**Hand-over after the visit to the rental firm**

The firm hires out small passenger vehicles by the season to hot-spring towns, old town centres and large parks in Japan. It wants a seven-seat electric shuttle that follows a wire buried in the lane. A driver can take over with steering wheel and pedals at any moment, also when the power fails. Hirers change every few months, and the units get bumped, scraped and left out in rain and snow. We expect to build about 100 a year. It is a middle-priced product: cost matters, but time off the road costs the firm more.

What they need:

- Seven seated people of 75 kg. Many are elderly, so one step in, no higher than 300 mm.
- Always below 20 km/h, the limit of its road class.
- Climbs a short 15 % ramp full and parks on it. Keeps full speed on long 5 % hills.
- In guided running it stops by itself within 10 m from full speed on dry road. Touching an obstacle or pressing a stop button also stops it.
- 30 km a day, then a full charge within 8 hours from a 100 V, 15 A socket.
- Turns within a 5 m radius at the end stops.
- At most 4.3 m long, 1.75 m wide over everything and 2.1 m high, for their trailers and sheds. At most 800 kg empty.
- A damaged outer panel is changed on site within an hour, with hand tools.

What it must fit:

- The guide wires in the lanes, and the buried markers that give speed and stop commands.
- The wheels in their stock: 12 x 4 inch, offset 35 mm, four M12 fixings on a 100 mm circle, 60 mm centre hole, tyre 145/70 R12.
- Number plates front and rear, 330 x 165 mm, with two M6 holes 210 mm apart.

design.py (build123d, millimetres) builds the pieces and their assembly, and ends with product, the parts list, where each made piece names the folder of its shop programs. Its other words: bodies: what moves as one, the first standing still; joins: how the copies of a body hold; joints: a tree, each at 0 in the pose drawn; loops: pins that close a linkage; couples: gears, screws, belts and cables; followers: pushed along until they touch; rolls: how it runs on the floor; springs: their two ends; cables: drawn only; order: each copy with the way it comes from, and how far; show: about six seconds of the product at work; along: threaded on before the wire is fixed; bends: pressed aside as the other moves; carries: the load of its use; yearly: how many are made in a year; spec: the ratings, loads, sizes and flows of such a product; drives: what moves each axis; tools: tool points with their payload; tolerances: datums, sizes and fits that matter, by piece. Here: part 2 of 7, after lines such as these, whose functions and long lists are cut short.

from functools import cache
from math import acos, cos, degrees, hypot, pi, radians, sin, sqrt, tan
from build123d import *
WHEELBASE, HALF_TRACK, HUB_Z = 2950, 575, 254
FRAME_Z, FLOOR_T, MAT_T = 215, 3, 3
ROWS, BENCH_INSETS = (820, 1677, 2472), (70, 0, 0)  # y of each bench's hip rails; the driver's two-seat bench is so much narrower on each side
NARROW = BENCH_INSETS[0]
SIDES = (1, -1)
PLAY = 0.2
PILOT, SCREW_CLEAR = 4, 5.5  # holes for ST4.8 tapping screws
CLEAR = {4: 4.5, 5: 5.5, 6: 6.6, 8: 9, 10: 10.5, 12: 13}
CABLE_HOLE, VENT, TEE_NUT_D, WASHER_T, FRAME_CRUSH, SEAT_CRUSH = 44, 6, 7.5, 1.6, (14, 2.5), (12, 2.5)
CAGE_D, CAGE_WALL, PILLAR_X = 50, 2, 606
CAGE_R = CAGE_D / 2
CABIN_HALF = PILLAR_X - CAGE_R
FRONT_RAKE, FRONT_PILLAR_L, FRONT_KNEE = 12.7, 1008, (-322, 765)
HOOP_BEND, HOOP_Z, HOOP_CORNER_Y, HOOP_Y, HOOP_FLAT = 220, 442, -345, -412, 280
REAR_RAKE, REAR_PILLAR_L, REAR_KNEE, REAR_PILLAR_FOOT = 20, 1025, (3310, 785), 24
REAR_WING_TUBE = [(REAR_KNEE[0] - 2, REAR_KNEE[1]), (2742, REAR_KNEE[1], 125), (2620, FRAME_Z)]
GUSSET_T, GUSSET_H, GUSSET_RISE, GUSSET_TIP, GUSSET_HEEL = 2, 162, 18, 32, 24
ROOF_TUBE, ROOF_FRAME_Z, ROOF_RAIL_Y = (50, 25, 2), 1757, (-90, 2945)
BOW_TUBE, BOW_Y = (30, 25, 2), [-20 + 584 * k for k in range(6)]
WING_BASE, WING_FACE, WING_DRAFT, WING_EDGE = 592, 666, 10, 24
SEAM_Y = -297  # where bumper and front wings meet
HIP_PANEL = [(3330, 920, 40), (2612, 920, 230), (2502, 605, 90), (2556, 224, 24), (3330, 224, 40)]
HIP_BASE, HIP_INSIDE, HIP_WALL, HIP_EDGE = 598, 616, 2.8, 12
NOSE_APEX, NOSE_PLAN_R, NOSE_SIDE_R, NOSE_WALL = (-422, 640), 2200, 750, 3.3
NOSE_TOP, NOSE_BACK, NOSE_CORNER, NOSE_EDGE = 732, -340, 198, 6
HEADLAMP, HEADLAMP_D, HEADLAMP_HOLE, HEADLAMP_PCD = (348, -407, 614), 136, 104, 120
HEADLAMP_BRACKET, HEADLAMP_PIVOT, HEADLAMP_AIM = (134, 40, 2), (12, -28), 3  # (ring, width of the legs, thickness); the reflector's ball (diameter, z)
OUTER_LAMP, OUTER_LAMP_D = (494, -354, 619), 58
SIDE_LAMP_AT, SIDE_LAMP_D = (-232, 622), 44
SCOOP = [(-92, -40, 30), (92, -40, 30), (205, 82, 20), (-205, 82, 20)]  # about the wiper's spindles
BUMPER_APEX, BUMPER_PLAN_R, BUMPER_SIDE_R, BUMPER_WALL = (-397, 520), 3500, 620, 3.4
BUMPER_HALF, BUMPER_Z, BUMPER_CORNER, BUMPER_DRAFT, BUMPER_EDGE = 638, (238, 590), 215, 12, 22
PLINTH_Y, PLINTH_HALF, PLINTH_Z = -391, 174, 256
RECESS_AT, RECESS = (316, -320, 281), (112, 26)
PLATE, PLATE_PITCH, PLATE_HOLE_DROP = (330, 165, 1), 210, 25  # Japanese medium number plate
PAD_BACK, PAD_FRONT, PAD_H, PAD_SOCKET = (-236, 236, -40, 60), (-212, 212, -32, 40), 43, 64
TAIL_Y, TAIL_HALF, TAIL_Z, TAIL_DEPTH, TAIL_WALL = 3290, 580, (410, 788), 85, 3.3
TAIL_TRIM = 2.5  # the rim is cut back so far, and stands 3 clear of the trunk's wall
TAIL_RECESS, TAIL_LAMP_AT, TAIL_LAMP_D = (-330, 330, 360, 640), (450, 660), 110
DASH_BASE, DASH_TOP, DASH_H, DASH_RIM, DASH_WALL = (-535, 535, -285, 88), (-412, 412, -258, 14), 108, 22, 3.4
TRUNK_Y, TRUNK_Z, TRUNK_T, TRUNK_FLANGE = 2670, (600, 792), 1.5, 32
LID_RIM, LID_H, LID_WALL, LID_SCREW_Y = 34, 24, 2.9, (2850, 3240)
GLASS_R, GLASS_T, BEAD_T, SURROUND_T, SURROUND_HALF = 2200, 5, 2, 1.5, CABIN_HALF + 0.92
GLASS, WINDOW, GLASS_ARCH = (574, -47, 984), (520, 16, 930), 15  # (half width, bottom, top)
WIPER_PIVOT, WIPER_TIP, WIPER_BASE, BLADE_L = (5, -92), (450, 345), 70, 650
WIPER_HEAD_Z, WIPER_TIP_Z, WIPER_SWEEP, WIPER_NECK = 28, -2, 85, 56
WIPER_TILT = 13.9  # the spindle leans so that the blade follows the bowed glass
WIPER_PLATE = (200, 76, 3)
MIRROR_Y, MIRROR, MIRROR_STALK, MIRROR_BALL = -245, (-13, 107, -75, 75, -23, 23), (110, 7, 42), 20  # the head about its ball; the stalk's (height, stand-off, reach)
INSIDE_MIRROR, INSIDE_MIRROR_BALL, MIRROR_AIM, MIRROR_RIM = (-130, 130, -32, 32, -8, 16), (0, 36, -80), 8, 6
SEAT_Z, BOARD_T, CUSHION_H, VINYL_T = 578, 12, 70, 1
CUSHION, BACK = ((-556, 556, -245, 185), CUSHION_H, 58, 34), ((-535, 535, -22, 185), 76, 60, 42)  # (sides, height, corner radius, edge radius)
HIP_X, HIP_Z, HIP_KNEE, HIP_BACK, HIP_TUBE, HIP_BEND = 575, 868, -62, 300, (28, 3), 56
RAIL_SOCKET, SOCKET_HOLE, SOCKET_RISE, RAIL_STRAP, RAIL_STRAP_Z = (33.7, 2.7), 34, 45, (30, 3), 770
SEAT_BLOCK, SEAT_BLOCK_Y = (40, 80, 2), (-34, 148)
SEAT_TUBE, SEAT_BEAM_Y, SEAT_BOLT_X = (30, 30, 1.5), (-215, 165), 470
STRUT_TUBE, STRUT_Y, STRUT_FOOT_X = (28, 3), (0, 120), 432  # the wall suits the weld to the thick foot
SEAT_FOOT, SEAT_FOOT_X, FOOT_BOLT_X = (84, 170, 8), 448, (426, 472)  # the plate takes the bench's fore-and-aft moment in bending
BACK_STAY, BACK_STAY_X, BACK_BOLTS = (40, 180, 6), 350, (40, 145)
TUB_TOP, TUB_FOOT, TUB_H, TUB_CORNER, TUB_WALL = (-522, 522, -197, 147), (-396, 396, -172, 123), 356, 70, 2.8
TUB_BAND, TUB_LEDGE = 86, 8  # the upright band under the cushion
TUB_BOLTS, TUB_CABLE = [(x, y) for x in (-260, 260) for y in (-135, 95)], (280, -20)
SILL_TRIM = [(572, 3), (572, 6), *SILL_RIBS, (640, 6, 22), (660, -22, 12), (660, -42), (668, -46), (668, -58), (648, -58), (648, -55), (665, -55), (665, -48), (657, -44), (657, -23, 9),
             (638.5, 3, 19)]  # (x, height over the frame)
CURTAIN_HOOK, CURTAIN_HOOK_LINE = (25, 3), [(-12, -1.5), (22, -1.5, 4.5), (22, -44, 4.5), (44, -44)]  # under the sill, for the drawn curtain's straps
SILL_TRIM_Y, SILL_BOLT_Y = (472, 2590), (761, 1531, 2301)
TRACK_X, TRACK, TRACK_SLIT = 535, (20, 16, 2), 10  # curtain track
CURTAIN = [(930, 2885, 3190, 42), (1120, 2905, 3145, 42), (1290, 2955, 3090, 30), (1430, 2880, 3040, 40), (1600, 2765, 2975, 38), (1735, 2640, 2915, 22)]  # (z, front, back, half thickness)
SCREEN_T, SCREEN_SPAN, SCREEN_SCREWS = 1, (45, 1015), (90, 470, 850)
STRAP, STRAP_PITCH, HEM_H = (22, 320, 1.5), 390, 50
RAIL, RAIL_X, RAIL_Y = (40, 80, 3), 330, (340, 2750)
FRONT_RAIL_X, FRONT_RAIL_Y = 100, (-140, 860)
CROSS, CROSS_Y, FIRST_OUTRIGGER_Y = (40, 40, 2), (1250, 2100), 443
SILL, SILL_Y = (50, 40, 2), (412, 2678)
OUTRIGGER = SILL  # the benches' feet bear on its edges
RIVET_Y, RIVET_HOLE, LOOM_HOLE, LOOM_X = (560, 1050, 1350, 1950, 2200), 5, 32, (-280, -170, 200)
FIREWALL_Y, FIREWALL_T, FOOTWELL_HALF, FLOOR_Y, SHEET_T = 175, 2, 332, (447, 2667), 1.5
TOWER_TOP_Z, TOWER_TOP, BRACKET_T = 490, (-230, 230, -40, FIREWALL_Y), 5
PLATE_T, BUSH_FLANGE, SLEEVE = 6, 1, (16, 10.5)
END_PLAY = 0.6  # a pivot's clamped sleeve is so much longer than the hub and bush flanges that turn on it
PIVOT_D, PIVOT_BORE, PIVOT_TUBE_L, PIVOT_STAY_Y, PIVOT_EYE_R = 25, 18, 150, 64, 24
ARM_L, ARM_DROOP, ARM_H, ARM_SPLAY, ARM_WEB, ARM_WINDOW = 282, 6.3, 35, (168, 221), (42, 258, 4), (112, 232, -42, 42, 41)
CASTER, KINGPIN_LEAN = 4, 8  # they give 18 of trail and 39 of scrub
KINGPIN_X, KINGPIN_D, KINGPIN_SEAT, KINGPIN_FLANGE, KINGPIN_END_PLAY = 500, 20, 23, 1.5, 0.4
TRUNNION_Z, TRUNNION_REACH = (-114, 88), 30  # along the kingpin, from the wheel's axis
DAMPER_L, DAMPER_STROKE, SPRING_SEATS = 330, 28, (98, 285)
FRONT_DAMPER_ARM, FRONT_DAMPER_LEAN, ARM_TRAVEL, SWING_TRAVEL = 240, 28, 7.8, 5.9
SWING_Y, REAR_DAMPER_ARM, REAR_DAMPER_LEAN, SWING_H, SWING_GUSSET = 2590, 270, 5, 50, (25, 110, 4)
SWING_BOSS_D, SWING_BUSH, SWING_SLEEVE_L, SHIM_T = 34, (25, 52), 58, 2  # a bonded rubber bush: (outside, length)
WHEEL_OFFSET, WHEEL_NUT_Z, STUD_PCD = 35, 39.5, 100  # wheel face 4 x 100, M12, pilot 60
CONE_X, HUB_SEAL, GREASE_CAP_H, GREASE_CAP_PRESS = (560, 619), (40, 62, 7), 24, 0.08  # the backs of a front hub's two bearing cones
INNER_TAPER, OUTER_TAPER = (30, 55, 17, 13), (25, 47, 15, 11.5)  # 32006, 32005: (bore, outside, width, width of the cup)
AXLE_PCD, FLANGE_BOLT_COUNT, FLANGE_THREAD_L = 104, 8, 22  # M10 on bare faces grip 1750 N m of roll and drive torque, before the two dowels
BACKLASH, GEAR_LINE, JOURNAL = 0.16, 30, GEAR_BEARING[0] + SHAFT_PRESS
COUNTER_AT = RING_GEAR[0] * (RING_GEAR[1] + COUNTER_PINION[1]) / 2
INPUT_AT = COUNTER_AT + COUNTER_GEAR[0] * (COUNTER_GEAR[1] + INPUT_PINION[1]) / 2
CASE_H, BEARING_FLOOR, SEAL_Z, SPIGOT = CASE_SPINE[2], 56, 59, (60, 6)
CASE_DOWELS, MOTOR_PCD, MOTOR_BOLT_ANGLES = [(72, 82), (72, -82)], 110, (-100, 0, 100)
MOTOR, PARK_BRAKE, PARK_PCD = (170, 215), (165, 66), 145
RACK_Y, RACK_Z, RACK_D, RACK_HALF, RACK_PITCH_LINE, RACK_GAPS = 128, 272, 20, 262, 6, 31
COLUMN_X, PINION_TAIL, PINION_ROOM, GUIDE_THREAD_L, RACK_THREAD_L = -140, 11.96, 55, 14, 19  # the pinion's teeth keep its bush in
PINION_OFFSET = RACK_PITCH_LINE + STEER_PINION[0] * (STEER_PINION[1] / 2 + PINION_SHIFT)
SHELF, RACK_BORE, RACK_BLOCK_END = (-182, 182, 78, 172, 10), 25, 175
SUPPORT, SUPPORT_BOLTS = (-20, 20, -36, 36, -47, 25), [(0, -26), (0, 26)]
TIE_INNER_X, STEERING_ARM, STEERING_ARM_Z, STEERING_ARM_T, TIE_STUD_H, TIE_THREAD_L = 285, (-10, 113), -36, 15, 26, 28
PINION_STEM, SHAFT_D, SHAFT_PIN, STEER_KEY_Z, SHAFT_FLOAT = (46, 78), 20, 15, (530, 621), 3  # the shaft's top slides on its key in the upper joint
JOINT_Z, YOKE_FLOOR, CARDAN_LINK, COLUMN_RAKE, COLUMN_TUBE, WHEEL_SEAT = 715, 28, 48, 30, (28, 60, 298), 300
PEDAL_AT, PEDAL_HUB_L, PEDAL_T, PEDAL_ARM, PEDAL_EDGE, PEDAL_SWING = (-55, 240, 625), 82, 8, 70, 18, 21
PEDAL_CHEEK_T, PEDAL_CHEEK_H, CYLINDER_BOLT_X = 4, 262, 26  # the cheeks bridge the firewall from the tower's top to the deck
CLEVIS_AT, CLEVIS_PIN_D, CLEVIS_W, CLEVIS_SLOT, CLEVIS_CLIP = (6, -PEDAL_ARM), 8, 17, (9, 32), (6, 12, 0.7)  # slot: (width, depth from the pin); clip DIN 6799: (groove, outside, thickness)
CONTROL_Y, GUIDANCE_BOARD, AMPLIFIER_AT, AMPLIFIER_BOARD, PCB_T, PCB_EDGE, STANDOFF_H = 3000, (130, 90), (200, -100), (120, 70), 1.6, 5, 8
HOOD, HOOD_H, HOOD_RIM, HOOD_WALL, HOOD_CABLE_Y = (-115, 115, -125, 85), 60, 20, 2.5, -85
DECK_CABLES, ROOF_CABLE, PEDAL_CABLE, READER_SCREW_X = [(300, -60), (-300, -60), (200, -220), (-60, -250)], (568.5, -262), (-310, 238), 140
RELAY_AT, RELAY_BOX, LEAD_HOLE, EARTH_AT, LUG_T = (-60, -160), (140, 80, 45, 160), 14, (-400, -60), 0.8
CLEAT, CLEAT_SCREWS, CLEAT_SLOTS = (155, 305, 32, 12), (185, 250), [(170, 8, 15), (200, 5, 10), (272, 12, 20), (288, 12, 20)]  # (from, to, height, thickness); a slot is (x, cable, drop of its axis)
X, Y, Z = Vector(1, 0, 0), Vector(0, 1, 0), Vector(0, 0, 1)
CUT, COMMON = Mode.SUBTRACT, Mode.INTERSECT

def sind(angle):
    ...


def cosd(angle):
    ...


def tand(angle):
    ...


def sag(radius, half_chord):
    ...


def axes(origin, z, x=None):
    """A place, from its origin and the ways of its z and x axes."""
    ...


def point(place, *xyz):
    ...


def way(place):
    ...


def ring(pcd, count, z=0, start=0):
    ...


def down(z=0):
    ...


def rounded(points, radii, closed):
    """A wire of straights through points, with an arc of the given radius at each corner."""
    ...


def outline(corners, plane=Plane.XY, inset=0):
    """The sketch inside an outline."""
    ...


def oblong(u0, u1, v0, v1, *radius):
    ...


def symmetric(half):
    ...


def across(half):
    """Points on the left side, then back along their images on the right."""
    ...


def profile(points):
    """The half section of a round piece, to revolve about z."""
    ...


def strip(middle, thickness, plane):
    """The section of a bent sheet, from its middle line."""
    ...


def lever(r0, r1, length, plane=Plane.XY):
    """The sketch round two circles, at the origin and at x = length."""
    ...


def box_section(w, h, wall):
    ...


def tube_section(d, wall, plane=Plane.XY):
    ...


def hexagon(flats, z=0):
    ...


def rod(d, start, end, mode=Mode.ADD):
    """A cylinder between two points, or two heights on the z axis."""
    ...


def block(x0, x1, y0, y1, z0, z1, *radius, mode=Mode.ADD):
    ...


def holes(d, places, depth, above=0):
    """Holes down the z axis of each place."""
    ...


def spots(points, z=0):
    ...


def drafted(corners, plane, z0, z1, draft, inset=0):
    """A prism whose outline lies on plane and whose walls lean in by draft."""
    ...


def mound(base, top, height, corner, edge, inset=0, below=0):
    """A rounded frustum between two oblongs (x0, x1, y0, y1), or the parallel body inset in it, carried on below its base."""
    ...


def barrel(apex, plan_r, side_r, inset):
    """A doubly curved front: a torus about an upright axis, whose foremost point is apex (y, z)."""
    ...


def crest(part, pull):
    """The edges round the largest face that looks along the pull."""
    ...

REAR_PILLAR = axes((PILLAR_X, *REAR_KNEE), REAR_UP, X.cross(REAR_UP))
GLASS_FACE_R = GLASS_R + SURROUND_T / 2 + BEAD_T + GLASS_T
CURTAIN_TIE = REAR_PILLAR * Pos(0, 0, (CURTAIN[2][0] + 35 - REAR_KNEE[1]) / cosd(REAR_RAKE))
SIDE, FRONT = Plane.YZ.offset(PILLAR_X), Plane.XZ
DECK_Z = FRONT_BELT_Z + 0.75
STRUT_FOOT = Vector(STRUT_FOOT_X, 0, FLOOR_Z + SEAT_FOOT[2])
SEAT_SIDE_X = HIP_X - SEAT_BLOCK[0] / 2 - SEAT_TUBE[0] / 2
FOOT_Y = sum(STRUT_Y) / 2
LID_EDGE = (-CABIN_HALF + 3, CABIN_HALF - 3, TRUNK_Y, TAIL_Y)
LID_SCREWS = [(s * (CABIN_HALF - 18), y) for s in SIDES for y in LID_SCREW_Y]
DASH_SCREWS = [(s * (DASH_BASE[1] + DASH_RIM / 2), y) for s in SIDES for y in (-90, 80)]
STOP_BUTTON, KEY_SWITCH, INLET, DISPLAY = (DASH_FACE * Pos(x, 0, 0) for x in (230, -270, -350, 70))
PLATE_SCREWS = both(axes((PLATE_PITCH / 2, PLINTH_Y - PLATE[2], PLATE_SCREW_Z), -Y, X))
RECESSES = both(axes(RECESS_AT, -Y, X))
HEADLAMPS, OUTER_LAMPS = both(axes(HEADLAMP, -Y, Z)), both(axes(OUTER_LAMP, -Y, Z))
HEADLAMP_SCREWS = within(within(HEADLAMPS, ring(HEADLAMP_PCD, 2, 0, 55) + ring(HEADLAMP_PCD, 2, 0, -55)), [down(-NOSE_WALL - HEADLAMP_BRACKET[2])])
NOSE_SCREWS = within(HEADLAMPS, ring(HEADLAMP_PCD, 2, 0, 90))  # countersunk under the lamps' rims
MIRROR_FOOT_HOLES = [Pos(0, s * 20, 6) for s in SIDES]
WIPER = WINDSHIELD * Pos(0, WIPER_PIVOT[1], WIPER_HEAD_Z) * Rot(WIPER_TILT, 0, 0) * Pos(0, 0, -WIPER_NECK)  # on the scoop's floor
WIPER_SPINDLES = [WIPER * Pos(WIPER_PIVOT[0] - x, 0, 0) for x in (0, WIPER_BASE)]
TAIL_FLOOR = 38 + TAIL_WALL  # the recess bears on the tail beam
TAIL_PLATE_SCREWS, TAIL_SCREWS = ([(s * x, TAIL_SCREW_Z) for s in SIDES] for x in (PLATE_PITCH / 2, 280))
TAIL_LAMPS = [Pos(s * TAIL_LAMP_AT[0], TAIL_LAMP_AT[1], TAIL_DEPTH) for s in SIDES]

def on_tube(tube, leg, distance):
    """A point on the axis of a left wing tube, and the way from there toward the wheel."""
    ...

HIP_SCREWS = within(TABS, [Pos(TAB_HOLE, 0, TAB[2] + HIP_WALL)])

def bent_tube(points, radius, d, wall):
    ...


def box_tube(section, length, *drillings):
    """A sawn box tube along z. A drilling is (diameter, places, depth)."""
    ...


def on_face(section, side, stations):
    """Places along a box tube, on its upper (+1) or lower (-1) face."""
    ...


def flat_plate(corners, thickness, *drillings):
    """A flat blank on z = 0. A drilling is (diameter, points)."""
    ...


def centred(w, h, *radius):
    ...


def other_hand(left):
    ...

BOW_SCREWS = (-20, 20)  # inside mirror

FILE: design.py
def hip_panel_body(inset=0, below=0):
    with BuildPart() as body:
        add(drafted(HIP_PANEL, Plane.YZ.offset(HIP_BASE), -below, HIP_INSIDE + HIP_WALL - HIP_BASE - inset, WING_DRAFT, inset))
        fillet(crest(body.part, X), HIP_EDGE - inset)
    return body.part


def hip_panel_cut():
    """What lies behind the pillar and under the wing tube."""
    top, foot = point(REAR_PILLAR, 0, 0, 300), on_tube(REAR_WING_TUBE, 1, 700)[0]
    return outline([(top.Y, top.Z), (*REAR_KNEE, CAGE_R + 12), REAR_WING_TUBE[1], (foot.Y, foot.Z), (3500, foot.Z), (3500, top.Z)], SIDE, -CAGE_R - 1)


@cache
def make_left_hip_panel():
    with BuildPart() as panel:
        add(hip_panel_body())
        add(hip_panel_body(HIP_WALL, 5), mode=CUT)
        extrude(hip_panel_cut(), CAGE_D, both=True, mode=CUT)
        holes(SCREW_CLEAR, HIP_SCREWS, 5, 1)
    return panel.part


def make_right_hip_panel():
    return other_hand(make_left_hip_panel())


def nose_body(inset=0, below=0):
    with BuildPart() as body:
        add(drafted(oblong(-PILLAR_X, PILLAR_X, HOOP_Z, NOSE_TOP + 25, 40), FRONT.offset(320), -below, 120, 5))
        add(barrel(NOSE_APEX, NOSE_PLAN_R, NOSE_SIDE_R, inset), mode=COMMON)
        slant, flare = 2 * inset * (1 / cosd(30) - tand(30)), 90 * tand(30)
        d = HEADLAMP_D + 8 - slant
        add([lamp * Pos(0, 0, -inset) * round_piece([(0, -45), (d + flare, -45), (d, 0, NOSE_EDGE - inset), (0, 0)]) for lamp in HEADLAMPS])  # raised seats
        d = OUTER_LAMP_D + 12 + slant
        add([lamp * Pos(0, 0, -inset) * round_piece([(0, 45), (d + flare, 45), (d, 0), (0, 0)]) for lamp in OUTER_LAMPS], mode=CUT)  # dished seats
        fillet(body.edges(Select.NEW), NOSE_EDGE - inset)
        add(drafted(SCOOP, Plane(WIPER), -inset, 50, -30, -inset), mode=CUT)
        fillet([e for e in body.edges(Select.NEW) if e.center().Z < NOSE_TOP + 16], NOSE_EDGE - inset)
    return body.part


def nose_outline():
    return outline(symmetric([(CABIN_HALF - 1, HOOP_Z + CAGE_R + 1, NOSE_CORNER), (CABIN_HALF - 1, NOSE_TOP)]), FRONT)


def make_nose_panel():
    with BuildPart() as nose:
        add(nose_body())
        extrude(nose_outline(), 500, mode=COMMON)
        add(nose_body(NOSE_WALL, 5), mode=CUT)
        split(bisect_by=FRONT.offset(-NOSE_BACK))  # the tips are cut flat to bear on the trimming fixture
        holes(HEADLAMP_HOLE, HEADLAMPS, 6, 1)
        holes(4, HEADLAMP_SCREWS, 7)
        holes(CLEAR[4], NOSE_SCREWS, 5)
        add([at * countersunk_head(4) for at in NOSE_SCREWS], mode=CUT)
        holes(CLEAR[8], [*OUTER_LAMPS, WIPER_SPINDLES[1]], 5, 1)
        holes(17, [WIPER_SPINDLES[0]], 5, 1)
    return nose.part


def bumper_body(inset=0, below=0):
    seam, depth = FRONT.offset(-SEAM_Y), SEAM_Y - PLINTH_Y
    with BuildPart() as body:
        add(drafted(symmetric([(BUMPER_HALF, BUMPER_Z[0], BUMPER_CORNER), (BUMPER_HALF, BUMPER_Z[1] + 70, 60)]), seam, -70, 110, BUMPER_DRAFT, inset))
        add(barrel(BUMPER_APEX, BUMPER_PLAN_R, BUMPER_SIDE_R, inset), mode=COMMON)
        fillet(crest(body.part, -Y), BUMPER_EDGE - inset)
        add(seam * mound((-PLINTH_HALF - depth, PLINTH_HALF + depth, PLINTH_Z - 7, 500), (-PLINTH_HALF, PLINTH_HALF, PLINTH_Z, 480), depth, 16, 8, inset, below))
        w, h = RECESS[0] / 2, RECESS[1] / 2
        add([at * down(40) * mound((-w - 18, w + 18, -h - 12, h + 12), (-w, w, -h, h), 40, 7, 3, -inset) for at in RECESSES], mode=CUT)
        fillet(body.edges(Select.NEW), 6 - inset)
        split(bisect_by=seam.offset(-below))
    return body.part


def bumper_cut():
    return outline(symmetric([(PILLAR_X, HOOP_Z, HOOP_BEND - 6), (PILLAR_X, 900)]), FRONT, -CAGE_R - 0.5)


def make_bumper():
    with BuildPart() as bumper:
        add(bumper_body())
        add(bumper_body(BUMPER_WALL, 5), mode=CUT)
        split(bisect_by=Plane.XY.offset(BUMPER_Z[1]), keep=Keep.BOTTOM)
        extrude(bumper_cut(), 500, mode=CUT)
        holes(CLEAR[6], PLATE_SCREWS + RECESSES, 6, 1)
    return bumper.part


def bumper_pad_body():
    """z points forward from the hoop's axis."""
    with BuildPart() as body:
        add(mound(PAD_BACK, PAD_FRONT, PAD_H, 10, 5))
        end = HOOP_FLAT - 24
        revolve(outline(symmetric([(end, 0), (end - 2, PAD_SOCKET / 2 - 2, 2), (end - 30, PAD_SOCKET / 2 + 3)])), Axis.X)
        split(bisect_by=Plane.XY)
    return body.part


def bumper_pad_core():
    with BuildPart() as core:
        rod(CAGE_D, (-HOOP_FLAT, 0, 0), (HOOP_FLAT, 0, 0))
        add(drafted(centred(404, 20, 4), Plane.XY, 0, CAGE_R + 4, 2))  # room for the bumper switch
    return core.part


def make_bumper_pad():
    with BuildPart() as pad:
        add(bumper_pad_body())
        add(bumper_pad_core(), mode=CUT)
    return pad.part


def tail_panel_body(inset=0, below=0):
    u0, u1, v0, v1 = TAIL_RECESS
    with BuildPart() as body:
        add(mound((-TAIL_HALF, TAIL_HALF, *TAIL_Z), (-TAIL_HALF + 15, TAIL_HALF - 15, TAIL_Z[0] + 15, TAIL_Z[1] - 15), TAIL_DEPTH, 60, 30, inset, below))
        add(down(TAIL_FLOOR + 60) * mound((u0 - 70, u1 + 70, -v1 - 70, -v0 + 70), (u0, u1, -v1, -v0), 60, 30, 12, -inset), mode=CUT)
        fillet(body.edges(Select.NEW), 8 - inset)
    return body.part


def make_tail_panel():
    with BuildPart() as panel:
        add(tail_panel_body())
        add(tail_panel_body(TAIL_WALL, 5), mode=CUT)
        split(bisect_by=Plane.XY.offset(TAIL_TRIM))
        holes(CLEAR[6], spots(TAIL_PLATE_SCREWS + TAIL_SCREWS, TAIL_FLOOR), 5, 1)
        holes(CLEAR[8], TAIL_LAMPS, 5, 1)
    return panel.part


def flanged_cover(body, edge, wall):
    """A formed cover with a flat rim."""
    with BuildPart() as cover:
        block(*edge, 0, wall)
        add(body())
        add(body(wall, 5), mode=CUT)
    return cover.part


def grown(sides, by):
    return tuple(v + by * sign for v, sign in zip(sides, (-1, 1, -1, 1)))


def dash_body(inset=0, below=0):
    return mound(DASH_BASE, DASH_TOP, DASH_H, 60, 24, inset, below)


def make_dash():
    with BuildPart() as dash:
        add(flanged_cover(dash_body, grown(DASH_BASE, DASH_RIM), DASH_WALL))
        holes(SCREW_CLEAR, spots(DASH_SCREWS, DASH_WALL), 5)
        holes(22.5, [STOP_BUTTON, KEY_SWITCH, INLET], 5, 1)
        holes(CLEAR[8], [DISPLAY], 5, 1)
    return dash.part


def trunk_lid_body(inset=0, below=0):
    return mound(grown(LID_EDGE, -LID_RIM), grown(LID_EDGE, -LID_RIM - 1.5 * LID_H), LID_H, 60, 20, inset, below)


def make_trunk_lid():
    with BuildPart() as lid:
        add(flanged_cover(trunk_lid_body, LID_EDGE, LID_WALL))
        holes(SCREW_CLEAR, spots(LID_SCREWS, LID_WALL), 5)
    return lid.part


def narrowed(sides, by):
    return (sides[0] + by, sides[1] - by, *sides[2:])


def pedestal_body(inset=0, below=0, narrow=0):
    top = narrowed(TUB_TOP, narrow)
    with BuildPart() as body:
        add(mound(grown(top, -TUB_LEDGE), TUB_FOOT, TUB_H, TUB_CORNER, 14, inset, below))
        add(mound(top, grown(top, -4), TUB_BAND, TUB_CORNER, 12, inset, below))
    return body.part


def make_front_pedestal():
    return make_pedestal(NARROW)


def make_pedestal(narrow=0):
    """The tub under a bench, foot upward as it is formed."""
    with BuildPart() as tub:
        add(pedestal_body(narrow=narrow))
        add(pedestal_body(TUB_WALL, 5, narrow), mode=CUT)
        holes(CLEAR[8], spots(TUB_BOLTS, TUB_H), 5)
        holes(CABLE_HOLE, [Pos(s * TUB_CABLE[0], TUB_CABLE[1], TUB_H) for s in SIDES], 5)
    return tub.part


def make_number_plate():
    w, h, t = PLATE
    return flat_plate(oblong(-w / 2, w / 2, PLATE_HOLE_DROP - h, PLATE_HOLE_DROP, 10), t, (CLEAR[6], [(s * PLATE_PITCH / 2, 0) for s in SIDES]))


def sill_section():
    return outline([(x - PILLAR_X, *rest) for x, *rest in SILL_TRIM])


def make_curtain_hook():
    width, t = CURTAIN_HOOK
    with BuildPart() as hook:
        extrude(strip(CURTAIN_HOOK_LINE, t, Plane.XZ), width / 2, both=True)
        rod(CLEAR[8], -t, 0, CUT)
    return hook.part


def make_sill_trim():
    with BuildPart() as trim:
        extrude(sill_section(), (SILL_TRIM_Y[1] - SILL_TRIM_Y[0]) / 2, both=True)
        holes(CLEAR[8], [axes((0, 6, y - sum(SILL_TRIM_Y) / 2), Y) for y in SILL_BOLT_Y], 4)
    return trim.part


# ======================================================================== Glazing, curtains, mirrors, lamps
def pane(half, bottom, top, radius):
    """An outline on the raked, bowed windshield whose upper and lower edges look level."""
    with BuildSketch() as sketch:
        with BuildLine():
            low = ThreePointArc((-half, bottom + GLASS_ARCH), (0, bottom), (half, bottom + GLASS_ARCH))
            high = ThreePointArc((half, top + GLASS_ARCH), (0, top), (-half, top + GLASS_ARCH))
            Line(low @ 1, high @ 0)
            Line(high @ 1, low @ 0)
        make_face()
        fillet(sketch.vertices(), radius)
    return sketch.sketch


def bowed(inner, thickness, shape):
    """A shape cut from a shell on the windshield's radius."""
    with BuildPart() as shell:
        extrude(tube_section(2 * (inner + thickness), thickness, Plane((0, -100, -GLASS_R), x_dir=X, z_dir=Y)), 1200)
        extrude(shape, 200, both=True, mode=COMMON)
    return shell.part


def make_windshield_frame():
    with BuildPart() as surround:
        add(bowed(GLASS_R - SURROUND_T / 2, SURROUND_T, pane(SURROUND_HALF, GLASS[1] - 1, GLASS[2] + 2, 3)))
        extrude(pane(*WINDOW, 25), 200, both=True, mode=CUT)
        for s in SIDES:  # room for the pillars and their gussets
            rod(CAGE_D, *((s * PILLAR_X, y, -sag(GLASS_R, PILLAR_X)) for y in (-100, 1100)), CUT)
            block(*sorted((s * (CABIN_HALF - 2), s * PILLAR_X)), FRONT_PILLAR_L + GUSSET_RISE - GUSSET_H - 1, 1100, -200, 0, mode=CUT)
    return surround.part


def make_glazing_bead():
    with BuildPart() as bead:  # keeps the glass off the steel
        add(bowed(GLASS_R + SURROUND_T / 2, BEAD_T, pane(GLASS[0] - 4, GLASS[1] + 4, GLASS[2] - 4, 12)))
        extrude(pane(GLASS[0] - 24, GLASS[1] + 24, GLASS[2] - 24, 6), 200, both=True, mode=CUT)
    return bead.part


def make_windshield():
    return bowed(GLASS_FACE_R - GLASS_T, GLASS_T, pane(*GLASS, 12))


def make_rear_screen():
    half, (low, high), shoulder = PILLAR_X + 14, SCREEN_SPAN, SCREEN_SCREWS[-1] + 22
    edge = symmetric([(half, low, 8), (half, shoulder, 8), (CABIN_HALF - 5, shoulder, 8), (CABIN_HALF - 5, high, 8)])
    return flat_plate(edge, SCREEN_T, (SCREW_CLEAR, [(s * PILLAR_X, v) for s in SIDES for v in SCREEN_SCREWS]))


def make_screen_hem():
    return flat_plate(centred(2 * CABIN_HALF - 20, HEM_H, 3), STRAP[2])


def make_screen_strap():
    w, length, t = STRAP
    return flat_plate(oblong(-w / 2, w / 2, 12 - length, 12, 3), t, (SCREW_CLEAR, [(0, 0)]))


def track_section():
    (w, h, t), slit = TRACK, TRACK_SLIT / 2
    return symmetric([(w / 2, 0), (w / 2, -h), (slit, -h), (slit, t - h), (w / 2 - t, t - h), (w / 2 - t, -t)])


def make_curtain_track():
    with BuildPart() as track:
        extrude(outline(track_section(), Plane.XY.offset(-15)), BOW_Y[-1] - BOW_Y[0] + 30)
        holes(SCREW_CLEAR, [axes((0, 0, y - BOW_Y[0]), Y) for y in BOW_Y], 3)
    return track.part


def gathered(rows):
    """A bunch of pleats through rows (z, front, back, half thickness)."""
    sections = []
    for z, front, back, half in rows:
        waves = [(a, 1 if k % 2 else 0.74) for k, a in enumerate(range(0, 360, 20))]
        sections.append(Wire([Edge.make_spline([Vector(half * f * sind(a), (front + back + (back - front) * f * cosd(a)) / 2, z) for a, f in waves], periodic=True, parameters=list(range(len(waves) + 1)))]))
    return Solid.make_loft(sections)


def make_curtain_head():
    lip = ROOF_FRAME_Z - TRACK[1] + TRACK[2]
    with BuildPart() as head:
        add(gathered(CURTAIN[2:]))
        for y in (2720, 2780, 2840):  # gliders
            rod(TRACK_SLIT - 1, (0, y, CURTAIN[-1][0] - 1), (0, y, lip))
            rod(TRACK[0] - 5, (0, y, lip), (0, y, lip + 5))
    return head.part


def make_curtain():
    with BuildPart() as curtain:
        add(gathered(CURTAIN[:3]))
    return curtain.part


def make_curtain_tie():
    """A strap round the curtain's waist and the pillar, in the pillar's axes."""
    z, front, back, half = CURTAIN[2]
    far, side = (point(CURTAIN_TIE, 0, 0, 0).Y - front) * cosd(REAR_RAKE), TRACK_X - PILLAR_X
    loop_ = [(-CAGE_R, CAGE_R, CAGE_R), (CAGE_R, CAGE_R, CAGE_R), (far, side + half, 30), (far, side - half, 20), (20, side - half, 40), (-CAGE_R, -CAGE_R, CAGE_R)]
    with BuildPart() as tie:
        extrude(outline(loop_, inset=-STRAP[2]), STRAP[0] / 2, both=True)
        extrude(outline(loop_), STRAP[0], both=True, mode=CUT)
    return tie.part


def make_mirror_stalk():
    """x runs up from the foot, z outward."""
    height, off, reach = MIRROR_STALK
    with BuildPart() as stalk:
        block(-14, 14, -30, 30, 0, 6, 5)
        path = [Vector(-10, 0, off), Vector(height, 0, off), Vector(height, 0, reach)]
        sweep(Face(Wire.make_circle(4.5, Plane(path[0], z_dir=X))), rounded(path, [0, 12, 0], False))
        ball(MIRROR_BALL, path[-1])
        holes(SCREW_CLEAR, MIRROR_FOOT_HOLES, 6)
    return stalk.part


def ball_socket(d, mouth):
    """The seat of a ball at the origin, which opens toward mouth."""
    plane = Plane((0, 0, 0), z_dir=mouth)
    add([Solid.make_sphere(d / 2 + 0.02, plane), Solid.make_cone(0.5, 1.4 * d, d, plane)], mode=CUT)


def make_mirror_head():
    with BuildPart() as head:
        block(*MIRROR, 20)
        fillet(head.faces().sort_by(Axis.Z)[0].edges(), 12)
        ball_socket(MIRROR_BALL, -X)
    return head.part


def make_mirror_glass():
    return flat_plate(oblong(*grown(MIRROR[:4], -MIRROR_RIM), 14), 2)


def make_inside_mirror_stalk():
    _, reach, drop = INSIDE_MIRROR_BALL
    with BuildPart() as stalk:
        block(-30, 30, -12, 12, -4, 0, 6)
        path = [Z * -2, Z * drop, Vector(0, reach, drop)]
        sweep(Face(Wire.make_circle(4.5, Plane(path[0]))), rounded(path, [0, 12, 0], False))
        add(Solid.make_sphere(MIRROR_BALL / 2, Plane(path[-1], z_dir=Y)))
        holes(SCREW_CLEAR, spots((x, 0) for x in BOW_SCREWS), 4)
    return stalk.part


def make_inside_mirror():
    with BuildPart() as head:
        block(*INSIDE_MIRROR, 26)
        ball_socket(MIRROR_BALL, -Z)
    return head.part


def make_inside_mirror_glass():
    return flat_plate(oblong(*grown(INSIDE_MIRROR[:4], -MIRROR_RIM), 20), 2)


def round_piece(points):
    with BuildPart() as piece:
        revolve(profile(points), Axis.Z)
    return piece.part


def make_headlamp():
    """The housing, with the reflector's ball and the heads of its two aiming screws."""
    d, z = HEADLAMP_PIVOT
    with BuildPart() as lamp:
        revolve(profile([(0, -42), (100, -42, 8), (100, 0), (HEADLAMP_D, 0), (HEADLAMP_D, 14, 4), (122, 14), (110, 12), (95, 4), (95, -39, 6), (5, -39), (5, z), (0, z)]), Axis.Z)
        ball(d, Z * z)
        for at in (X * 32, Y * 32):
            add(Pos(at) * Solid.extrude(hexagon(10, -42), Z * -8))
        holes(2.7, [HEADLAMPS[0].inverse() * at for at in HEADLAMP_SCREWS[:4]], 17)
    return lamp.part


def make_headlamp_reflector():
    """About its ball."""
    with BuildPart() as reflector:
        revolve(profile([(0, -4), (26, -4), (66, 10, 30), (89, 33), (85, 33), (60, 11, 28), (18, 8), (18, 24, 6), (0, 24)]), Axis.Z)
        ball_socket(HEADLAMP_PIVOT[0], -Z)
    return reflector.part


def make_headlamp_lens():
    return round_piece([(122, 14), (127, 14), (70, 27, 90), (0, 27), (0, 24.5), (69, 24.5, 88)])


def stud_lamp(d, height):
    """A sealed round lamp on a hollow M8 stud."""
    return round_piece([(0, -18), (8, -18), (8, 0), (d, 0), (d, height, min(0.8 * height, 0.4 * d)), (0, height)])


def make_outer_lamp():
    return stud_lamp(OUTER_LAMP_D, 32)


def make_side_lamp():
    return stud_lamp(SIDE_LAMP_D, 24)


def make_tail_lamp():
    return stud_lamp(TAIL_LAMP_D, 22)


# ======================================================================== Wiper, in the windshield's axes
WIPER_HEAD, WIPER_END = Vector(*WIPER_PIVOT, WIPER_HEAD_Z), Vector(*WIPER_TIP, WIPER_TIP_Z)
LINK_HEAD, LINK_END = WIPER_HEAD - X * WIPER_BASE, WIPER_END - X * WIPER_BASE
WIPER_UP = Vector(0, -sind(WIPER_TILT), cosd(WIPER_TILT))


def ball(d, centre, mode=Mode.ADD):
    add(Pos(centre) * Solid.make_sphere(d / 2), mode=mode)


def make_wiper_motor():
    back = -NOSE_WALL - WIPER_PLATE[2]
    with BuildPart() as motor:
        rod(76, back - 40, back)
        rod(58, (42, -20, back - 34), (42, -135, back - 34))
        block(10, 62, -22, 22, back - 52, back - 8, 6)
        rod(16, back, 14)
        rod(10.1, back - 30, 14, CUT)
    return motor.part


def make_wiper_spindle():
    return round_piece([(0, -35), (10, -35), (10, WIPER_NECK + 6), (0, WIPER_NECK + 6)])


def wiper_boss(d, centre, below, above, mode=Mode.ADD):
    rod(d, centre - WIPER_UP * below, centre + WIPER_UP * above, mode)


def make_wiper_arm():
    along = (WIPER_END - WIPER_HEAD).normalized()
    with BuildPart() as arm:
        wiper_boss(28, WIPER_HEAD, 12, 12)
        extrude(lever(10, 6, 110, Plane(WIPER_HEAD, x_dir=along, z_dir=WIPER_UP.cross(along))), 9, both=True)  # spring case
        rod(9, WIPER_HEAD + along * 40, WIPER_END)
        wiper_boss(16, WIPER_END, 6, 6)
        wiper_boss(10, WIPER_HEAD, 13, 6, CUT)
        wiper_boss(6.1, WIPER_END, 7, 7, CUT)
    return arm.part


def make_wiper_link():
    with BuildPart() as link:
        rod(8, LINK_HEAD, LINK_END)
        for end in (LINK_HEAD, LINK_END):
            wiper_boss(16, end, 6, 6)
            wiper_boss(6.1, end, 7, 7, CUT)
    return link.part


def make_wiper_idler():
    return round_piece([(0, -18), (8, -18), (8, 0), (22, 0), (22, 8), (12, 12), (12, WIPER_NECK - 6.1), (6, WIPER_NECK - 6.1), (6, WIPER_NECK + 10), (0, WIPER_NECK + 10)])


def make_wiper_cap():
    return round_piece([(6, 6.1), (14, 6.1), (14, 12, 3), (0, 12), (0, 10), (6, 10)])


WIPER_LIP = sqrt(GLASS_FACE_R ** 2 - (WIPER_TIP[0] - 1) ** 2) - GLASS_R


def make_wiper_rubber():
    x, y = WIPER_TIP
    with BuildPart() as rubber:
        block(x - 1, x + 1, y - BLADE_L / 2, y + BLADE_L / 2, WIPER_LIP, WIPER_LIP + 7)
    return rubber.part


def make_wiper_blade():
    (x, y), back, half, top = WIPER_TIP, WIPER_LIP + 7, BLADE_L / 2, WIPER_TIP_Z - 13
    with BuildPart() as blade:
        extrude(outline([(y - half, back), (y + half, back), (y + half, back + 5), (y + 30, top), (y - 30, top), (y - half, back + 5)], Plane.YZ.offset(x)), 5, both=True)
        block(x - WIPER_BASE - 10, x + 12, y - 9, y + 15, top - 3, top + 1, 5)
        for end in (WIPER_END, LINK_END):
            wiper_boss(12, end, 14.5, -6.1)
            wiper_boss(6, end, 7, 7)
            wiper_boss(12, end, -6.1, 8)
    return blade.part


# ======================================================================== Benches
def hip_path(narrow=0):
    """Each leg reaches down to the bottom of its socket."""
    return across([Vector(HIP_X - narrow, y, z) for y, z in ((0, SEAT_Z - SEAT_BLOCK[1]), (0, SEAT_Z + CUSHION_H), (HIP_KNEE, HIP_Z), (HIP_BACK, HIP_Z))])


def make_hip_rail(narrow=0):
    return bent_tube(hip_path(narrow), HIP_BEND, *HIP_TUBE)


def make_front_hip_rail():
    return make_hip_rail(NARROW)

def make_rail_socket():
    """Welded through both walls of the seat block."""
    d, wall = RAIL_SOCKET
    return round_piece(oblong(d - 2 * wall, d, 0, SEAT_BLOCK[1] + SOCKET_RISE))


def make_rail_strap():
    return sleeve(HIP_TUBE[0] + 2 * RAIL_STRAP[1], HIP_TUBE[0], RAIL_STRAP[0])


def strut_size(narrow=0):
    """Its length and its lean."""
    span = hip_path(narrow)[0] - STRUT_FOOT
    return span.length, span.get_angle(Z)


def make_seat_strut(narrow=0):
    length, lean = strut_size(narrow)
    with BuildPart() as strut:
        extrude(tube_section(*STRUT_TUBE, Plane.XY.offset(-20)), length + 40)
        split(bisect_by=Plane(Rot(0, -lean, 0)))
        split(bisect_by=Plane(Pos(0, 0, length) * Rot(0, -lean, 0)), keep=Keep.BOTTOM)
    return strut.part


def make_front_seat_strut():
    return make_seat_strut(NARROW)


def make_seat_foot():
    """Two bolt holes, and a vent under each strut."""
    return flat_plate(centred(*SEAT_FOOT[:2], 12), SEAT_FOOT[2], (CLEAR[8], [(x - SEAT_FOOT_X, 0) for x in FOOT_BOLT_X]), (CLEAR[8], [(STRUT_FOOT_X - SEAT_FOOT_X, y - FOOT_Y) for y in STRUT_Y]))


def make_seat_block():
    return box_tube(SEAT_BLOCK, SEAT_BLOCK_Y[1] - SEAT_BLOCK_Y[0], (SOCKET_HOLE, on_face(SEAT_BLOCK, 1, [-SEAT_BLOCK_Y[0]]), SEAT_BLOCK[1]))


def make_tube_plug():
    w, h, wall = SEAT_BLOCK
    with BuildPart() as plug:
        extrude(outline(centred(w, h, 2 * wall)), 4)
        chamfer(plug.edges().group_by(Axis.Z)[-1], 2)
        extrude(box_section(w - 2 * wall, h - 2 * wall, wall), -14)
    return plug.part


def make_seat_side():
    return box_tube(SEAT_TUBE, SEAT_BEAM_Y[1] - SEAT_BEAM_Y[0] + SEAT_TUBE[0])


def make_seat_beam(narrow=0):
    half = SEAT_SIDE_X - narrow - SEAT_TUBE[0] / 2
    return box_tube(SEAT_TUBE, 2 * half, (SEAT_CRUSH[0] + 0.25, on_face(SEAT_TUBE, 1, [half + s * (SEAT_BOLT_X - narrow) for s in SIDES]), SEAT_TUBE[1]))


def make_front_seat_beam():
    return make_seat_beam(NARROW)


def make_back_stay():
    w, h, t = BACK_STAY
    return flat_plate(oblong(-w / 2, w / 2, -15, h - 15, 8), t, (CLEAR[6], [(0, v) for v in BACK_BOLTS]))


BACK_NUTS = [(s * BACK_STAY_X, v) for s in SIDES for v in BACK_BOLTS]
FRONT_CUSHION, FRONT_BACK = ((narrowed(pad[0], NARROW), *pad[1:]) for pad in (CUSHION, BACK))


def seat_nuts(narrow=0):
    return [(s * (SEAT_BOLT_X - narrow), y) for s in SIDES for y in SEAT_BEAM_Y]


def pad_body(pad, inset=0, below=0):
    """The outside of a cover at inset 0, its foam at inset = VINYL_T."""
    sides, *shape = pad
    with BuildPart() as body:
        add(mound(sides, grown(sides, -5), *shape, inset))
        if below:
            extrude(body.faces().sort_by(Axis.Z)[0], below)
    return body.part


def pad_board(pad, nuts):
    inset = VINYL_T + 0.1
    return flat_plate(oblong(*grown(pad[0], -inset), pad[2] - inset), BOARD_T, (TEE_NUT_D, nuts))


def pad_cover(pad):
    """Vinyl-coated cloth, drawn over the foam and down the board's edge."""
    with BuildPart() as cover:
        add(pad_body(pad, 0, BOARD_T))
        add(pad_body(pad, VINYL_T, 2 * BOARD_T), mode=CUT)
    return cover.part


def make_seat_board():
    return pad_board(CUSHION, seat_nuts())


def make_back_board():
    return pad_board(BACK, BACK_NUTS)


def make_seat_cushion():
    return pad_body(CUSHION, VINYL_T)


def make_back_cushion():
    return pad_body(BACK, VINYL_T)


def make_seat_cover():
    return pad_cover(CUSHION)


def make_back_cover():
    return pad_cover(BACK)


def make_front_seat_board():
    return pad_board(FRONT_CUSHION, seat_nuts(NARROW))


def make_front_back_board():
    return pad_board(FRONT_BACK, BACK_NUTS)


def make_front_seat_cushion():
    return pad_body(FRONT_CUSHION, VINYL_T)


def make_front_back_cushion():
    return pad_body(FRONT_BACK, VINYL_T)


def make_front_seat_cover():
    return pad_cover(FRONT_CUSHION)


def make_front_back_cover():
    return pad_cover(FRONT_BACK)


def make_tee_nut():
    return round_piece([(6, 1.3), (19, 1.3), (19, 0), (TEE_NUT_D, 0), (TEE_NUT_D, -10.7), (6, -10.7)])


# ======================================================================== Wheels: z outward from the tyre's middle
def make_tyre():
    side = [(298, 39), (298, 51), (332, 51), (350, 64, 10), (415, 76, 90), (500, 64, 18), (2 * HUB_Z, 36)]
    inside = [(484, 54, 20), (415, 68, 80), (332, 41)]
    with BuildPart() as tyre:
        revolve(profile(side + [(d, -z, *r) for d, z, *r in side[::-1] + inside[::-1]] + inside), Axis.Z)
        for z in (-42, -15, 15, 42):  # tread grooves
            revolve(profile(oblong(2 * HUB_Z - 14, 2 * HUB_Z + 4, z - 3, z + 3)), Axis.Z, mode=CUT)
    return tyre.part


def wheel_nut_cone():
    return Solid.make_cone(9 - 3 * tand(30), 9, 3, Plane.XY.offset(-3))


def make_wheel():
    rim = [(332, -51), (305, -51), (305, -28), (270, -14), (270, 24), (305, 36), (305, 51), (332, 51), (336, 58), (330, 59), (326, 54), (299, 54), (299, 38),
           (264, 26), (264, -16), (299, -30), (299, -54), (326, -54), (330, -59), (336, -58)]
    disc = [(60, WHEEL_OFFSET), (138, WHEEL_OFFSET), (156, 56), (162, 56), (162, 46), (190, 45), (266, 21), (272, 24.5), (192, 49), (170, 50), (170, 60), (151, 60), (133, WHEEL_OFFSET + 4), (60, WHEEL_OFFSET + 4)]
    with BuildPart() as wheel:
        revolve(profile(rim), Axis.Z)
        revolve(profile(disc), Axis.Z)
        holes(24, ring(228, 12, 50), 30)
        holes(CLEAR[12], ring(STUD_PCD, 4, 40), 6)
        add([at * wheel_nut_cone() for at in ring(STUD_PCD, 4, WHEEL_NUT_Z)], mode=CUT)
    return wheel.part


def make_hub_cap():
    return round_piece([(170, 51), (175, 51), (175, 74, 12), (90, 81, 200), (0, 81), (0, 78.5), (90, 78.5, 200), (170, 71.5, 10)])


# ======================================================================== Chassis layout
RAIL_Z = FRAME_Z - RAIL[1] / 2
CROSS_HALF, OUTRIGGER_X = RAIL_X - RAIL[0] / 2, RAIL_X + RAIL[0] / 2
STUB_X = FRONT_RAIL_X + RAIL[0] / 2
MAIN_CROSS_Y = FRONT_RAIL_Y[1] + RAIL[0] / 2
RIVETS = [(s * RAIL_X, y) for s in SIDES for y in RIVET_Y]
FOOT_BOLTS = [(s * x, y + FOOT_Y) for y in ROWS for s in SIDES for x in FOOT_BOLT_X]
SILL_BOLTS = [(s * PILLAR_X, y) for s in SIDES for y in SILL_BOLT_Y]
TUB_FIXINGS = [(x, row + y) for row in ROWS for x, y in TUB_BOLTS]
TUB_CABLES = [(s * TUB_CABLE[0], row + TUB_CABLE[1]) for row in ROWS for s in SIDES]
LONG_FORK, PEDAL_FORK = (length + 2 * BUSH_FLANGE + END_PLAY for length in (PIVOT_TUBE_L, PEDAL_HUB_L))
ARM_WAY = Vector(cosd(ARM_DROOP), 0, -sind(ARM_DROOP))
TOWER = Pos(0, 0, HUB_Z) * Rot(-CASTER, 0, 0) * Pos(0, 0, -HUB_Z)  # the front suspension is laid out in these axes, which lean back
TOWER_AFT, TOWER_UP = Plane(TOWER).y_dir, way(TOWER)
LEAN = Rot(0, -KINGPIN_LEAN, 0)
SWIVEL = Pos(KINGPIN_X, 0, HUB_Z) * LEAN
ARM_ENDS = [point(SWIVEL, -TRUNNION_REACH, 0, z) for z in TRUNNION_Z]
ARM_ROOTS = [p - ARM_WAY * ARM_L for p in ARM_ENDS]
SWING_PIVOT, SWING_SPAN = Vector(RAIL_X, SWING_Y, RAIL_Z), Vector(0, WHEELBASE - SWING_Y, HUB_Z - RAIL_Z)
FRONT_DAMPER = axes(ARM_ROOTS[0] + ARM_WAY * FRONT_DAMPER_ARM, (-sind(FRONT_DAMPER_LEAN), 0, cosd(FRONT_DAMPER_LEAN)), -Y)  # x along its bolts
REAR_DAMPER = axes(SWING_PIVOT + Y * REAR_DAMPER_ARM, (0, -sind(REAR_DAMPER_LEAN), cosd(REAR_DAMPER_LEAN)), X)
FRONT_DAMPER_TOP, REAR_DAMPER_TOP = (point(d, 0, 0, DAMPER_L) for d in (FRONT_DAMPER, REAR_DAMPER))
KNUCKLE_L = TRUNNION_Z[1] - TRUNNION_Z[0] - ARM_H - 2 * KINGPIN_FLANGE - KINGPIN_END_PLAY
CUP_X = (CONE_X[0] + INNER_TAPER[2], CONE_X[1] - OUTER_TAPER[2])
GEARBOX = axes((0, WHEELBASE, HUB_Z), X, (0, cosd(GEAR_LINE), sind(GEAR_LINE)))
COUNTER, INPUT = GEARBOX * Pos(COUNTER_AT, 0, 0), GEARBOX * Pos(INPUT_AT, 0, 0)
MOTOR_FACE, MOTOR_TAIL = INPUT * Pos(0, 0, CASE_H), INPUT * Pos(0, 0, CASE_H + MOTOR[1])
MOTOR_BOLTS = [(MOTOR_PCD / 2 * cosd(a), MOTOR_PCD / 2 * sind(a)) for a in MOTOR_BOLT_ANGLES]
FLANGE_BOLTS, FLANGE_DOWELS = ([tuple(at.position)[:2] for at in ring(AXLE_PCD, count, 0, 180 / count)] for count in (FLANGE_BOLT_COUNT, 2))
PINION_Y = RACK_Y - PINION_OFFSET  # the steering arms trail, so the pinion stands before the rack: wheel left, cart left
PINION = Pos(COLUMN_X, PINION_Y, RACK_Z)
HOUSING_AT = PINION * Rot(0, 0, 180)
RACK_SUPPORT = Pos(RACK_BLOCK_END - SUPPORT[1], RACK_Y, RACK_Z)
CARDAN = Pos(COLUMN_X, PINION_Y, JOINT_Z)
COLUMN = CARDAN * Rot(-COLUMN_RAKE, 0, 0)
SERVO = Pos(COLUMN_X, PINION_Y, TOWER_TOP_Z + PLATE_T)
CROSS_Z = [z + rise for z in (RACK_Z + PINION_STEM[1] + YOKE_FLOOR, JOINT_Z - CARDAN_LINK) for rise in (0, CARDAN_LINK)]  # a double joint at each end of the servo's shaft takes up the weldments' errors
STEERING_SHAFT_Z = CROSS_Z[1] + YOKE_FLOOR
STEERING_SHAFT_L = CROSS_Z[2] - YOKE_FLOOR - SHAFT_FLOAT - STEERING_SHAFT_Z
TIE_INNER = Vector(TIE_INNER_X, RACK_Y, RACK_Z)
TIE_STUD = TOWER * SWIVEL * Pos(*STEERING_ARM, STEERING_ARM_Z + STEERING_ARM_T + TIE_STUD_H)
TIE_OUTER = TIE_STUD.position
TIE_SPAN = TIE_OUTER - TIE_INNER
PEDAL = axes(PEDAL_AT, X, Y)
CYLINDERS = [axes((PEDAL_AT[0], FIREWALL_Y, PEDAL_AT[2] + s * PEDAL_ARM), Y, -X) for s in (-1, 1)]  # master cylinder, actuator
ACTUATOR_ROD_L = PEDAL_AT[1] - PEDAL_EDGE - FIREWALL_Y
CLEVIS, CLEVIS_GROOVE_Z = PEDAL * Pos(*CLEVIS_AT), CLEVIS_W / 2 + 0.3
CYLINDER_BOLTS = [(s * CYLINDER_BOLT_X, 0) for s in SIDES]
CONTROL, AMPLIFIER = Pos(0, CONTROL_Y, TRUNK_Z[0]), Pos(*AMPLIFIER_AT, DECK_Z - SHEET_T)
CLEAT_FIXINGS, EARTH = [axes((x, -CLEAT[2], CLEAT[3] / 2), -Y) for x in CLEAT_SCREWS], Pos(*EARTH_AT, DECK_Z)
HOOD_SCREWS = [(s * (HOOD[1] + HOOD_RIM / 2), y) for s in SIDES for y in (HOOD[2] + 20, HOOD[3] - 20)]


def board_holes(size):
    return [(u * (size[0] / 2 - PCB_EDGE), v * (size[1] / 2 - PCB_EDGE)) for u in SIDES for v in SIDES]


def unit_holes(*units):
    """The fixing holes of boxed units: four, or two in a narrow one."""
    return [(x + s * (length / 2 - 7), y + v * (width / 2 - 10)) for x, y, length, width, _ in units for s in SIDES for v in (SIDES if width > 100 else (0,))]


def moved(points, x, y):
    return [(u + x, v + y) for u, v in points]


# ======================================================================== Frame
def make_main_rail():
    return box_tube(RAIL, RAIL_Y[1] - RAIL_Y[0], (SWING_BOSS_D, [axes((RAIL[0] / 2, 0, SWING_Y - RAIL_Y[0]), X)], RAIL[0]), (RIVET_HOLE, on_face(RAIL, 1, [y - RAIL_Y[0] for y in RIVET_Y]), 4))


def make_front_rail():
    return box_tube(RAIL, FRONT_RAIL_Y[1] - FRONT_RAIL_Y[0])


def make_front_cross_member():
    length = CROSS_HALF - STUB_X
    return box_tube(RAIL, length, (LOOM_HOLE, [axes((RAIL[0] / 2, -15, length / 2), X)], RAIL[0]))


def make_main_cross_member():
    looms = [axes((RAIL[0] / 2, -15, CROSS_HALF + x), X) for x in LOOM_X]
    return box_tube(RAIL, 2 * CROSS_HALF, (LOOM_HOLE, looms, RAIL[0]))


def make_cross_member():
    return box_tube(CROSS, 2 * CROSS_HALF, (PILOT, on_face(CROSS, -1, [CROSS_HALF + s * x for s in SIDES for x in (READER_SCREW_X, *CLEAT_SCREWS)]), 4))


def make_outrigger():
    return box_tube(OUTRIGGER, CABIN_HALF - OUTRIGGER_X, (FRAME_CRUSH[0] + 0.25, on_face(OUTRIGGER, 1, [x - OUTRIGGER_X for x in FOOT_BOLT_X]), OUTRIGGER[1]))


def make_sill():
    return box_tube(SILL, SILL_Y[1] - SILL_Y[0], (FRAME_CRUSH[0] + 0.25, on_face(SILL, 1, [y - SILL_Y[0] for y in SILL_BOLT_Y]), SILL[1]))


def crush_tube(section, length):
    """Welded through a box tube, to take a bolt's preload."""
    return round_piece(oblong(section[0] - 2 * section[1], section[0], -length, 0))


def make_frame_crush_tube():
    return crush_tube(FRAME_CRUSH, OUTRIGGER[1])


def make_seat_crush_tube():
    return crush_tube(SEAT_CRUSH, SEAT_TUBE[1])


def make_rear_post():
    return box_tube(RAIL, TRUNK_Z[0] - RAIL[0] - FRAME_Z, (VENT, on_face(RAIL, 1, [60]), 4))


def make_rear_rail():
    return box_tube(RAIL, TAIL_Y - TRUNK_Y)


def make_tail_beam():
    half = RAIL_X + RAIL[1] / 2 + 10
    return box_tube(CROSS, 2 * half, (PILOT, [axes((CROSS[0] / 2, 0, half + x), X) for x, _ in TAIL_PLATE_SCREWS + TAIL_SCREWS], 3))


def sleeve(outside, bore, length, edge=0.5):
    """A chamfered ring, centred on z = 0."""
    h, e = length / 2, 2 * edge
    return round_piece([(bore + e, -h), (outside - e, -h), (outside, edge - h), (outside, h - edge), (outside - e, h), (bore + e, h), (bore, h - edge), (bore, edge - h)])


def bushed_tube(outside, wall, seat, length):
    """A tube, bored at both ends for bushes."""
    h, bore = length / 2, outside - 2 * wall
    return round_piece([(seat, -h), (outside, -h), (outside, h), (seat, h), (seat, h - 22), (bore, h - 22), (bore, 22 - h), (seat, 22 - h)])


def reamed_tube(length):
    return round_piece(oblong(PIVOT_BORE, PIVOT_D, -length / 2, length / 2))


def make_pivot_boss():
    """Stands proud of the rail on both sides, for its welds."""
    bore, length = SWING_BUSH
    return round_piece(oblong(bore, SWING_BOSS_D - 0.3, -length / 2, length / 2))


def make_pivot_tube():
    return reamed_tube(PIVOT_TUBE_L)


def make_damper_lug():
    rise = TRUNK_Z[0] - RAIL[0] - REAR_DAMPER_TOP.Z
    return flat_plate(symmetric([(16, -18, 14), (40, rise)]), PLATE_T, (CLEAR[10], [(0, 0)]))


def tower_level(z, y):
    """Where a face at y in the tower's axes meets the height z."""
    return HUB_Z + (z - HUB_Z + y * sind(CASTER)) / cosd(CASTER)


def tower_plate(back):
    low, ear, notch = RAIL_Z - 30, FRONT_DAMPER_TOP, RAIL[0] / 2 + PLAY
    seat, top, (foot, waist) = tower_level(FRAME_Z, back), tower_level(TOWER_TOP_Z, back - PLATE_T), (p.X + PIVOT_EYE_R for p in ARM_ROOTS)
    half = [(FRONT_RAIL_X - notch, low), (FRONT_RAIL_X - notch, seat), (FRONT_RAIL_X + notch, seat), (FRONT_RAIL_X + notch, low), (foot, low, 20), (foot, 200, 40), (waist, 260, 40),
            (waist, 395, 20), (240, ear.Z - 17, 30), (ear.X + 22, ear.Z - 17, 18), (ear.X + 22, ear.Z + 20, 18), (TOWER_TOP[1] + 10, top, 18)]
    with BuildPart() as plate:
        add(flat_plate(symmetric(half), PLATE_T, (PIVOT_D + 0.3, [(s * p.X, p.Z) for p in ARM_ROOTS for s in SIDES]), (CLEAR[10], [(s * ear.X, ear.Z) for s in SIDES])))
        block(-85, 85, 265, 420, 0, PLATE_T, 40, mode=CUT)
    return plate.part
